**Linear ball bearing bushing for 16 mm shafts**

**Who needs it and why**
- Builders of printers, routers and packaging machines guide carriages along hardened round shafts.
- They want a closed, low-friction ball bushing that drops into existing LM16 housings.

**Must fit**
- Shaft: 16 mm g6, 60 to 64 HRC. Bore inside the balls: 16 mm, 0/-0.009.
- Housing: 28 mm H7. Outside diameter: 28 mm, 0/-0.013.
- Length: 37 mm, 0/-0.2. Nothing may stand beyond the end faces.
- Two outside grooves for the machine's circlips: 1.6 mm wide, 27 mm root diameter, 26.5 mm, 0/-0.2, over their outer edges.

**Load and duty**
- Static load of 1,200 N, the LM16 series figure, in any radial direction.
- 2,000 km of travel at 200 N.
- Strokes up to 500 mm, reversing at any point.
- No torque about the shaft; carriages use two shafts and several bushings.
- Drag from sealing no more than 5 N.

**Environment and handling**
- -20 to +80 °C, in light dust.
- Grease stays in and dust stays out at both ends.
- No balls may fall out when the shaft is withdrawn.
- A shaft that catches during hand fitting may push on the inside with 100 N. Nothing may come out.

**Business**
- 200,000 a year.
- A cheap commodity part: cost matters greatly. A worn bushing is replaced whole.
- Processes and suppliers are open.

---

**Six millimetres between shaft and housing**

The shaft and housing leave (28 - 16)/2 = 6 mm of radius for everything. The circlip grooves cut that to 5.5 mm, because their root is at radius 13.5 mm. The stroke settles the first choice. Balls in a plain cage travel at half the shaft's speed, so a 500 mm stroke would carry the cage 250 mm, out of a 37 mm bushing. The balls must recirculate.

The return row could lie straight above the loaded row. With 2.381 mm (3/32 inch) balls the raceway is at radius 8 + 2.381 = 10.381 mm. Another millimetre of steel and another ball bring that to 13.76 mm, through the circlip groove. So I put the return row beside the loaded one. Each circuit is a flat oval in a plane parallel to the axis and 9.19 mm from it. A ball that moves sideways in this plane also moves away from the shaft, so the bends lift it off without a separate ramp in the track. The return row lies 4.8 mm to the side, at radius √(9.19² + 4.8²) = 10.37 mm. It clears the shaft by 10.37 - 1.19 - 8 = 1.18 mm.

**How much the balls can carry**

Eight balls at 2.4 mm pitch make a loaded row of 19.2 mm. Three balls fill each bend, so a circuit holds 22 and the bushing 110. The slack in a circuit is 22 × 0.019 = 0.4 mm, well under one ball.

A 2.381 mm ball on a plain 16 mm shaft reaches 5,300 MPa, where dents begin to matter, at about 73 N. With the load on one row of five, the two neighbours at 72° help a little: 8 × 73 × 1.11 = 650 N. Between two rows it is 2 × 8 × 73 × cos 36° = 950 N. The brief asks for 1,200 N in every direction, so I look for more.

- A ninth ball per row moves each bend out by 1.2 mm. The plastic beyond the track's floor drops from 1.3 to 0.1 mm.
- 3.175 mm balls carry about 125 N each, but their larger bends leave room for only five in a row: 5 × 125 × 1.11 = 690 N. Their return row would reach radius 13.1 mm in the same flat layout, leaving 0.4 mm of steel under the circlip groove.
- Eight of those balls per row would need 25.6 + 6.4 + 3.2 = 35.2 mm before any end wall, stop or seal.
- A sixth row of small balls raises the weakest direction to about 790 N, still far short, for 22 more balls.
- Four rows drop it to 8 × 73 = 580 N.

I take five rows of small balls for cost, but the shortfall is not mine alone to accept. Grooving the raceways in the sleeve would not help, because the contact on the shaft sets the limit.

**The sleeve**

The sleeve is 100Cr6 at about 60 HRC, since it is both raceway and outer body. At this volume I turn it from seamless tube, broach the bore, harden it, then grind the outside, raceways and ends. The broached section has five flats, 10.6 mm from the axis, with corners at radius 11.7 mm that give the return balls 0.14 mm of play. Five lands stand on the flats and are ground to 20.762 mm diameter, the shaft plus two balls. They stand 0.22 mm above the flats, so the grinding wheel need not touch the reliefs.

A ball must not meet the load at a sharp edge. Beyond the 19.2 mm land I grind a run-in 0.02 mm deep over 0.8 mm; from there a 10° ramp leads out to a 21.4 mm bore.

The end bores are 23.7 mm, larger than the broached corners, so the broach runs straight through below them. A cone from the end bore down to 21.4 mm leads the retainer and balls in. The steel under the circlip grooves is 13.5 - 11.7 = 1.8 mm thick. Outside tapers, 1.2 mm long at 30°, lead into the housing and leave a steel rim for the fitting mandrel.

**Keeping 110 balls in their tracks**

The retainer has an intricate shape and carries none of the radial load, so it is injection-moulded acetal. Its outside follows the sleeve's section with a 0.1 mm gap. That keys it, and each slot stays under its land. Tracks are 2.6 mm wide, 0.22 mm over the ball. The slots into the bore are at most 2.0 mm wide where they meet the track, so a 2.381 mm ball cannot drop through. Each slot runs on 110° round both bends, to where the floor is thick enough for a blunt lip to pick up the ball.

The bore forms on two core pins that meet in the middle, where it is 16.4 mm, and opens at 0.5° to both ends. Four side slides at right angles form the tracks. Five circuits at 72° do not line up with four slides, so in four circuits one wall is laid back by 20° or 38°, draft included. Five individual slides would avoid that, but make a more crowded tool. Troughs between the circuits core out the thick plastic.

**Closing the ends**

The seals could hold the retainer as well, but then a catching shaft would push against a rubber bead with a 0.4 mm step behind it. A steel stop between retainer and seal would still leave the far seal to its bead if the shaft catches on it. So a split spring-steel ring, 0.6 mm thick, goes outside each seal. It springs 0.4 mm a side into a groove and stops seal and retainer alike. At 100 N the groove's shoulder sees about 100/(72 × 0.4) = 3.5 MPa.

The retainer is 29.2 mm long between stops 29.6 mm apart. From 20 to 80 °C acetal grows 29.2 × 0.00011 × 60 = 0.19 mm, so it stays free endways. Its outside, at radius 11.6 mm, outgrows the steel by 11.6 × 0.0001 × 60 = 0.07 mm, which leaves 0.03 mm of the gap around it.

Inside each snap ring sits a nitrile seal, moulded onto a blanked steel ring that stiffens it and stops the retainer. Its bead snaps into the inner part of the same groove, which is 1.6 mm wide, and the snap ring lies on 0.3 mm of rubber over the steel. Its lip points outward with a 15.7 mm bore, 0.3 mm under the shaft, and ends 1.25 mm below the end face. A shaft that catches on the near seal pushes it against the retainer, and so against the far snap ring.

The balls are bought, grade G10, in a stock size.

**Putting it together**

1. Gauge the lands and choose the ball size group.
2. Fill each track with 22 balls inside a loading sleeve.
3. Line up the five-sided sections and push the filled retainer down the sleeve's cone.
4. Press in both seals, lips outward, until their beads snap into the inner part of the grooves.
5. Close each snap ring in a cone and push it down onto the seal until it springs out.
6. Run the bushing on a master shaft, then grease and pack it.

**Check against the brief**

- Housing, length and circlip grooves: met. The sleeve is 28 mm h6; length and groove span are set mid-band at 36.9 and 26.4 mm. The grooves are 1.6 mm wide with a 27 mm root. Nothing stands beyond the ends.
- Bore inside the balls: to be gauged on each bushing. The lands are ground to 0/-0.009 mm and matched with sorted balls.
- 1,200 N static: missed. It is 650 N on a row and 950 N between rows. Users should size an axis for 650 N per bushing however they set it, because the circlips let it turn in the housing. Question to the buyer: will 650 N do, or may the bushing outgrow LM16 housings? Seventeen balls a row would carry 17 × 73 × 1.11 = 1,378 N, with some margin for uneven sharing, but add 9 × 2.4 = 21.6 mm of length.
- 2,000 km at 200 N: to be tested. It needs a dynamic rating of 200 × (2,000/50)^(1/3) = 684 N. What these rows reach has to be worked out first; if it is less, they must be longer, and the bushing with them.
- 500 mm stroke, reversing: met. The balls recirculate either way, and only the shaft's length limits travel.
- Seal drag under 5 N, and sealing against dust and grease loss: to be tested.
- -20 to +80 °C: the retainer keeps 0.4 - 0.19 = 0.21 mm of end play, but it isn't shown that moulding tolerance fits in the 0.03 mm left around it. That has to be worked out, and the gap widened if need be; lip behaviour in the cold is to be tested.
- Balls kept in without the shaft: met by the slot width, 2.0 against 2.381 mm.
- 100 N fitting push: missed. The snap rings stop seals and retainer alike and are lightly loaded, but the retainer's thin slot lips may give way and let balls out. How thick they must be, and where the room for that comes from, has to be worked out.
- Cost: not costed. The form suits volume tooling.

Other weak spots remain. Play cannot be adjusted after assembly. A shaft without a chamfer, or one that goes in crooked, can tear the lips and knock out balls. Up to 100 N the brief forbids that, so the retainer must be strengthened until it keeps its balls at that push, and tested with a square-ended shaft. Among chips or abrasive dust, the machine needs a bellows as well.

I have yet to put the stronger retainer into the model below. It holds up the release, as does the buyer's answer on load.

design.py (build123d, millimetres) builds the pieces and their assembly, and ends with product, the parts list, where each made piece names the folder of its shop programs. Its other words: bodies: what moves as one, the first standing still; joins: how the copies of a body hold; joints: a tree, each at 0 in the pose drawn; flexible: thin and springy; followers: pushed along until they touch; order: each copy with the way it comes from, and how far; show: about six seconds of the product at work; stands: false if it is held, hung or bolted down; mounted: what a wall, door or bench holds; pushed: stays until it is moved on; part_of: the larger machine; carries: the load of its use; yearly: how many are made in a year; spec: the ratings, loads, sizes and flows of such a product; tolerances: datums, sizes and fits that matter, by piece.

FILE: design.py
"""Linear ball bushing LM16UU: five ball circuits in a hardened sleeve, sealed at both ends."""
from math import copysign, radians, tan

from build123d import *


# Standard faces of an LM16 bushing
SHAFT_D = 16  # takes a hardened g6 shaft
OUTER_D = 28  # goes into an H7 housing
LENGTH_BAND = 0.2  # length and groove span are 0/-0.2 in the series, and are drawn at the middle of that band
LENGTH, CLIP_SPAN = 37 - LENGTH_BAND / 2, 26.5 - LENGTH_BAND / 2
CLIP_W, CLIP_D = 1.6, 27  # circlip grooves of the series
STATIC_RATING = 1200

# Ball circuit: a flat oval, tangent to the shaft at its loaded row, so that the bends lift the balls off it
CIRCUITS = 5
BALL_D = 2.381  # 3/32 inch
BALL_PITCH = 2.4
ROW_BALLS, BEND_BALLS = 8, 3
BEND_STEP = 180 / BEND_BALLS
BEND_R = BALL_PITCH  # a chord of 60 degrees is as long as its radius
STRAIGHT = ROW_BALLS * BALL_PITCH
PITCH_R = (SHAFT_D + BALL_D) / 2
OVAL = Plane((PITCH_R, -BEND_R, 0), x_dir=(0, 0, 1), z_dir=(1, 0, 0)).location
ROW_ANGLES = [k * 360 / CIRCUITS for k in range(CIRCUITS)]
ROLL = 12

# Sleeve
TAPER_L, TAPER_ANGLE = 1.2, 30
MOUTH_D, MOUTH_CHAMFER = 23.7, 0.2
FUNNEL_Z, SEAT_Z = 13, 14.8  # from the middle: the cone that leads retainer and balls in ends at the seal's ring
SNAP_GROOVE_D, GROOVE_Z, GROOVE_W = 24.5, 15.2, 1.6  # takes the seal's bead and, outside it, the snap ring
LAND_D = SHAFT_D + 2 * BALL_D
LAND_L, LAND_W, LAND_H, LAND_FLANK = STRAIGHT, 2.7, 0.6, 30  # raceways: length, foot, height before boring, flank angle
EASE_D, EASE_Z = LAND_D + 0.04, LAND_L / 2 + 0.8  # ground run-in, on which a ball takes up its load
RAMP_D, RAMP_ANGLE = 21.4, 10  # the lands run out to this bore
FLAT_R, RELIEF_D = 10.6, 23.4  # broached roof over the bends and the return rows
RAMP_Z = EASE_Z + (RAMP_D - EASE_D) / 2 / tan(radians(RAMP_ANGLE))
FACE_D = OUTER_D - 2 * TAPER_L * tan(radians(TAPER_ANGLE))

# Retainer
RETAINER_L = 2 * SEAT_Z - 0.4  # end play for tolerance and for growth at 80 C
RETAINER_GAP, RETAINER_CHAMFER = 0.1, 0.3
RETAINER_BORE, BORE_DRAFT = 16.4, 0.5  # at the middle, opening to both ends
TRACK_W, TRACK_H, DRAFT = 2.6, 1.5, 2
SLIDE_ANGLES = [90 * round(angle / 90) for angle in ROW_ANGLES]  # one wall of a track is laid back toward the nearest of four mould slides
SLOT_W, SLOT_DEPTH, SLOT_TURN = 2, 2.2, 110  # the slot runs on round each bend, to where the floor is thick enough for a blunt pick-up lip
FLOOR_SLOPE = 40  # where the round floor runs into the walls
POCKET_L, POCKET_W, POCKET_R = 24.5, 0.8, 10.2  # floor of the trough that cores out the wall between circuits
POCKET_ANGLE, POCKET_DRAFT, POCKET_FILLET = 24, 44, 0.8

# Snap ring: stops the seal's ring and, through it, the retainer. It is drawn sprung into its groove
SNAP_BORE, SNAP_T, SNAP_GAP = 20.5, 0.6, 4
SNAP_FREE = 0.2  # it is blanked so much larger across, and presses on the floor of the groove

# End ring and the seal bonded to it; heights from the ring's inner face, which stops the retainer
RING_D, RING_BORE, RING_T = 22.2, 19, 1
SEAL_T, SEAL_FACE_D, SEAL_BLEND = 1.8, 19.4, 0.3  # the face stands inside the snap ring, even while that is closed
NOSE_D, BEAD_D = 22.8, 24.8  # the bead is drawn free; its groove squeezes it by 12% against the ring
BEAD_FROM, BEAD_TO = 0.9, 1.3  # the snap ring lies on top of the bead and of the rubber over the ring
LIP_D, LIP_TOP_D, LIP_ROOT_D, LIP_H = SHAFT_D - 0.3, 16.7, 17.8, 2.4
LIP_LAND, HEEL_D = 0.3, 16.6


def bore_section(gap=0):
    """The sleeve's broached section, or the retainer's that lies a gap inside it and is keyed by it."""
    with BuildSketch() as section:
        RegularPolygon(FLAT_R - gap, CIRCUITS, major_radius=False, rotation=180)
        Circle(RELIEF_D / 2 - gap, mode=Mode.INTERSECT)
        with PolarLocations(FLAT_R - gap, CIRCUITS):
            Trapezoid(LAND_W + gap, LAND_H, LAND_FLANK, rotation=90, align=(Align.CENTER, Align.MIN), mode=Mode.SUBTRACT)
    return section.sketch


def make_sleeve():
    end = LENGTH / 2
    with BuildPart() as sleeve:
        Cylinder(OUTER_D / 2, LENGTH)
        extrude(bore_section(), amount=end, both=True, mode=Mode.SUBTRACT)
        with BuildSketch(Plane.XZ):
            # land, run-in, ramp, funnel and mouth
            Polygon((0, 0), (LAND_D / 2, 0), (LAND_D / 2, LAND_L / 2), (EASE_D / 2, EASE_Z), (RAMP_D / 2, RAMP_Z), (RAMP_D / 2, FUNNEL_Z),
                    (MOUTH_D / 2, SEAT_Z), (MOUTH_D / 2, end - MOUTH_CHAMFER), (MOUTH_D / 2 + MOUTH_CHAMFER, end), (0, end), align=None)
            with Locations((0, GROOVE_Z)):  # groove for bead and snap ring
                Rectangle(SNAP_GROOVE_D / 2, GROOVE_W, align=Align.MIN)
            with Locations((CLIP_D / 2, CLIP_SPAN / 2 - CLIP_W)):  # circlip groove
                Rectangle(OUTER_D - CLIP_D, CLIP_W, align=Align.MIN)
            Polygon((OUTER_D / 2, end - TAPER_L), (OUTER_D / 2, end), (FACE_D / 2, end), align=None)  # lead-in taper
            mirror(about=Plane.XZ)
        revolve(axis=Axis.Z, mode=Mode.SUBTRACT)
    return sleeve.part


def splay(rise, lean):
    """How much wider a groove gets over a rise, and how far its middle shifts, to draw along a slide that leans."""
    upright, laid_back = (rise * tan(radians(DRAFT + extra)) for extra in (0, abs(lean)))
    return upright + laid_back, copysign(1, lean) * (laid_back - upright) / 2


def ball_track(lean):
    """One oval groove. Under the loaded row it opens into the bore by a slot narrower than a ball."""
    foot = -TRACK_W / 2 * tan(radians(FLOOR_SLOPE / 2))
    lip = foot - (TRACK_W - SLOT_W) / 2 / tan(radians(FLOOR_SLOPE))
    with BuildLine() as slot:
        row = Line((-STRAIGHT / 2, -BEND_R), (STRAIGHT / 2, -BEND_R))
        JernArc(row @ 1, row % 1, BEND_R, SLOT_TURN)
        JernArc(row @ 0, -(row % 0), BEND_R, -SLOT_TURN)
    with BuildPart() as track:
        wider, shift = splay(TRACK_H - foot, lean)
        for side, mode in ((1, Mode.ADD), (-1, Mode.SUBTRACT)):  # outer wall, then the island
            with BuildSketch(Plane.XY.offset(foot)):
                SlotCenterToCenter(STRAIGHT, 2 * BEND_R + side * TRACK_W)
            with BuildSketch(Plane((0, shift, TRACK_H))):
                SlotCenterToCenter(STRAIGHT, 2 * BEND_R + side * (TRACK_W + wider))
            loft(ruled=True, mode=mode)
        for half in (Rot(0, 0, 0), Rot(0, 0, 180)):  # round floor of a bend and a straight
            across = Plane(half * Plane.YZ.offset(STRAIGHT / 2).location)
            with BuildSketch(across) as floor:
                with BuildLine():
                    arc = CenterArc((BEND_R, 0), TRACK_W / 2, 180 + FLOOR_SLOPE, 180 - 2 * FLOOR_SLOPE)
                    Polyline(arc @ 1, (BEND_R + TRACK_W / 2, foot), (BEND_R - TRACK_W / 2, foot), arc @ 0)
                make_face()
            revolve(axis=Axis(across.origin, (0, 0, 1)), revolution_arc=-180)
            extrude(floor.sketch, amount=STRAIGHT, dir=-across.z_dir)
        for height in (-SLOT_DEPTH, 0):  # slot
            wider, shift = splay(height - lip, lean)
            with BuildSketch(Plane((0, shift, height))):
                SlotArc(slot.wire(), SLOT_W + wider)
        loft(ruled=True)
    return track.part


def half_bore():
    """The retainer's bore from its middle to one end."""
    with BuildPart() as bore:
        with BuildSketch():
            Circle(RETAINER_BORE / 2)
        extrude(amount=RETAINER_L / 2, taper=-BORE_DRAFT)
    return bore.part


def make_retainer():
    end, rim = RETAINER_L / 2, RELIEF_D / 2 - RETAINER_GAP
    with BuildPart() as pocket:
        with BuildSketch(Plane.YZ.offset(POCKET_R)):
            SlotOverall(POCKET_L, POCKET_W, rotation=90)
        extrude(amount=RELIEF_D / 2 - POCKET_R, taper=-POCKET_DRAFT)
        fillet(pocket.faces().sort_by(Axis.X)[0].edges(), POCKET_FILLET)
    with BuildPart() as retainer:
        extrude(bore_section(RETAINER_GAP), amount=end, both=True)
        add([half_bore(), half_bore().mirror(Plane.XY)], mode=Mode.SUBTRACT)
        with BuildSketch(Plane.XZ):  # lead-in chamfer
            Polygon((rim, end - RETAINER_CHAMFER), (rim + 1, end), (rim - RETAINER_CHAMFER, end), align=None)
            mirror(about=Plane.XZ)
        revolve(axis=Axis.Z, mode=Mode.SUBTRACT)
        for angle, slide in zip(ROW_ANGLES, SLIDE_ANGLES):
            add(Rot(0, 0, angle) * OVAL * ball_track(angle - slide), mode=Mode.SUBTRACT)
        with PolarLocations(0, CIRCUITS, POCKET_ANGLE):
            add(pocket.part, mode=Mode.SUBTRACT)
    return retainer.part


def make_snap_ring():
    with BuildPart() as ring:
        with BuildSketch():
            Circle(SNAP_GROOVE_D / 2)
            Circle(SNAP_BORE / 2, mode=Mode.SUBTRACT)
            Rectangle(SNAP_GROOVE_D, SNAP_GAP, align=(Align.MIN, Align.CENTER), mode=Mode.SUBTRACT)
        extrude(amount=SNAP_T)
    return ring.part


def make_end_ring():
    with BuildPart() as ring:
        with BuildSketch():
            Circle(RING_D / 2)
            Circle(RING_BORE / 2, mode=Mode.SUBTRACT)
        extrude(amount=RING_T)
    return ring.part


def make_seal():
    with BuildPart() as seal:
        with BuildSketch(Plane.XZ) as section:
            Polygon((HEEL_D / 2, RING_T), (RING_D / 2, RING_T), (RING_D / 2, 0),  # bonded to the ring
                    (NOSE_D / 2, 0), (BEAD_D / 2, BEAD_FROM), (BEAD_D / 2, BEAD_TO),  # lead-in and bead
                    (SEAL_FACE_D / 2, BEAD_TO), (SEAL_FACE_D / 2, SEAL_T), (LIP_ROOT_D / 2, SEAL_T),  # seat of the snap ring, and face
                    (LIP_TOP_D / 2, LIP_H), (LIP_D / 2, LIP_H), (LIP_D / 2, LIP_H - LIP_LAND), align=None)  # lip
            fillet(section.vertices().sort_by_distance((SEAL_FACE_D / 2, SEAL_T))[0], SEAL_BLEND)  # rim of the face
        revolve(axis=Axis.Z)
    return seal.part


def make_ball():
    with BuildPart() as ball:
        Sphere(BALL_D / 2)
    return ball.part


CENTRE = Pos(0, 0, OUTER_D / 2) * Rot(90, 0, 0) * Rot(0, 0, ROLL)
ENDS = [CENTRE * Rot(flip, 0, 0) * Pos(0, 0, SEAT_Z) for flip in (0, 180)]
SNAP_SEATS = [end * Pos(0, 0, BEAD_TO) for end in ENDS]
OVALS = [CENTRE * Rot(0, 0, angle) * OVAL for angle in ROW_ANGLES]
HALVES = [oval * Rot(0, 0, turn) for oval in OVALS for turn in (0, 180)]  # a row and the bend that it feeds
HALF_BALLS = [*[Pos(k * BALL_PITCH - STRAIGHT / 2, -BEND_R) for k in range(ROW_BALLS)],
              *[Pos(STRAIGHT / 2, 0) * Rot(0, 0, k * BEND_STEP) * Pos(0, -BEND_R) for k in range(BEND_BALLS)]]

if __name__ == "__main__":
    snap_ring, ring, seal, ball = make_snap_ring(), make_end_ring(), make_seal(), make_ball()
    assembly = Compound(children=[
        CENTRE * make_sleeve(),  # Sleeve-1
        CENTRE * make_retainer(),  # Retainer-1
        *[seat * snap_ring for seat in SNAP_SEATS],  # Snap ring
        *[end * ring for end in ENDS],  # End ring
        *[end * seal for end in ENDS],  # Seal
        *[half * place * ball for half in HALVES for place in HALF_BALLS],  # Ball
    ])


def way(place):
    return list(Plane(place).z_dir)


NAMES = [[f"Ball-{h * len(HALF_BALLS) + k + 1}" for k in range(len(HALF_BALLS))] for h in range(len(HALVES))]
ROWS = [names[:ROW_BALLS] for names in NAMES]
BENDS = [names[ROW_BALLS:] for names in NAMES]
PUSHED_BENDS = [{"joint": f"bend {h + 1}", "between": [BENDS[h][0], ROWS[h][-1]], "pushed": True} for h in range(len(HALVES))]

product = {
    "name": "Linear ball bushing LM16UU",
    "yearly": 200000,
    "part_of": "linear guide with a 16 mm shaft",
    "pieces": {
        "Sleeve": {"folder": "sleeve", "material": "bearing steel 100Cr6", "finish": "ground steel"},
        "Retainer": {"folder": "retainer", "material": "acetal (POM)", "finish": "black plastic"},
        "Snap ring": {"folder": "snap_ring", "material": "spring steel", "finish": "black phosphated steel", "flexible": True},
        "End ring": {"folder": "end_ring", "material": "steel DC01", "finish": "black phosphated steel"},
        "Seal": {"folder": "seal", "material": "rubber NBR", "finish": "black rubber"},
        "Ball": {"bought": f"BALL {BALL_D}"},  # hardened bearing steel, grade G10
    },
    "stands": False, "mounted": ["Sleeve-1"],  # held in the machine's housing by two circlips
    "bodies": {"sleeve": ["Sleeve-1"], "loaded rows": sum(ROWS[::2], []), "return rows": sum(ROWS[1::2], []),
               **{f"bend {h + 1}": names for h, names in enumerate(BENDS)}},
    "joins": [*[[f"Seal-{k}", f"End ring-{k}", "overmould"] for k in (1, 2)],
              *[[f"{piece}-{k}", "Sleeve-1", "snap"] for piece in ("Snap ring", "Seal") for k in (1, 2)]],
    # the ranges are one ball pitch, after which the circuit repeats
    "joints": [
        {"name": "advance", "type": "slide", "on": "sleeve", "moves": "loaded rows", "at": list(CENTRE.position), "axis": [0, -1, 0], "range": [0, BALL_PITCH]},
        {"name": "return", "type": "slide", "on": "sleeve", "moves": "return rows", "at": list(CENTRE.position), "axis": [0, 1, 0], "range": [0, BALL_PITCH]},
        *[{"name": f"bend {h + 1}", "type": "hinge", "on": "sleeve", "moves": f"bend {h + 1}", "at": list((half * Pos(STRAIGHT / 2, 0)).position),
           "axis": way(half), "range": [0, BEND_STEP]} for h, half in enumerate(HALVES)]],
    # The shaft rolls the loaded rows along; they push the balls round the bends and down the return rows.
    "followers": [*PUSHED_BENDS[::2], {"joint": "return", "between": [ROWS[1][0], BENDS[0][-1]], "pushed": True}, *PUSHED_BENDS[1::2]],
    "order": [
        {"put": ["Sleeve-1"]},
        # The balls are fed in counted charges, and a loading sleeve holds them until they are inside
        {"group": "filled retainer", "steps": [
            {"put": ["Retainer-1"]},
            *[{"put": [name], "from": way(half), "travel": 6} for half, names in zip(HALVES, NAMES) for name in names]]},
        {"put": ["@filled retainer"], "from": way(CENTRE), "travel": LENGTH},
        *[step for k, end in enumerate(ENDS, 1) for step in (
            {"group": f"seal {k}", "steps": [{"put": [f"End ring-{k}"]}, {"put": [f"Seal-{k}"], "from": way(end), "travel": 6}]},
            {"put": [f"@seal {k}"], "from": way(end), "travel": 6})],
        # Each snap ring is closed in a cone and pushed down the mouth until it springs into its groove
        *[{"put": [f"Snap ring-{k}"], "from": way(end), "travel": 6} for k, end in enumerate(ENDS, 1)]],
    "show": [{"move": {"advance": BALL_PITCH}, "seconds": 6, "steady": True}],
    "tolerances": {"Sleeve": {"general": "ISO 2768-fH", "datums": [[OUTER_D / 2, 0, 0], [(FACE_D + MOUTH_D) / 4, 0, LENGTH / 2]],
                              "features": [{"at": [OUTER_D / 2, 0, 0], "size": "h6", "ra": 0.4},
                                           {"at": [LAND_D / 2, 0, 0], "size": [-0.009, 0], "position": 0.012, "ra": 0.2},
                                           *[{"at": [-SNAP_GROOVE_D / 2, 0, side * (GROOVE_Z + GROOVE_W / 2)], "size": "H10", "ra": 1.6} for side in (1, -1)],
                                           *[{"at": [d / 2, 0, side * span / 2], "place": LENGTH_BAND / 4} for side in (1, -1)
                                             for d, span in (((FACE_D + MOUTH_D) / 2, LENGTH), ((OUTER_D + CLIP_D) / 2, CLIP_SPAN))]]}},
    # The static rating is the series' catalogue figure. These balls reach the contact limit of 5,300 MPa on the shaft
    # at 650 N with the load on a row, and at 950 N with it between two rows.
    "carries": [{"on": ROWS[2], "newtons": STATIC_RATING, "way": way(HALVES[2])}],  # the shaft bears on the top row
    "spec": {"size": [OUTER_D, LENGTH, OUTER_D], "grams": 69, "celsius": [-20, 80], "mates": [["Sleeve-1", "linear bush LM16"]],
             "loads": [{"on": "Sleeve-1", "newtons": STATIC_RATING, "way": [0, 0, -1]}]},
}
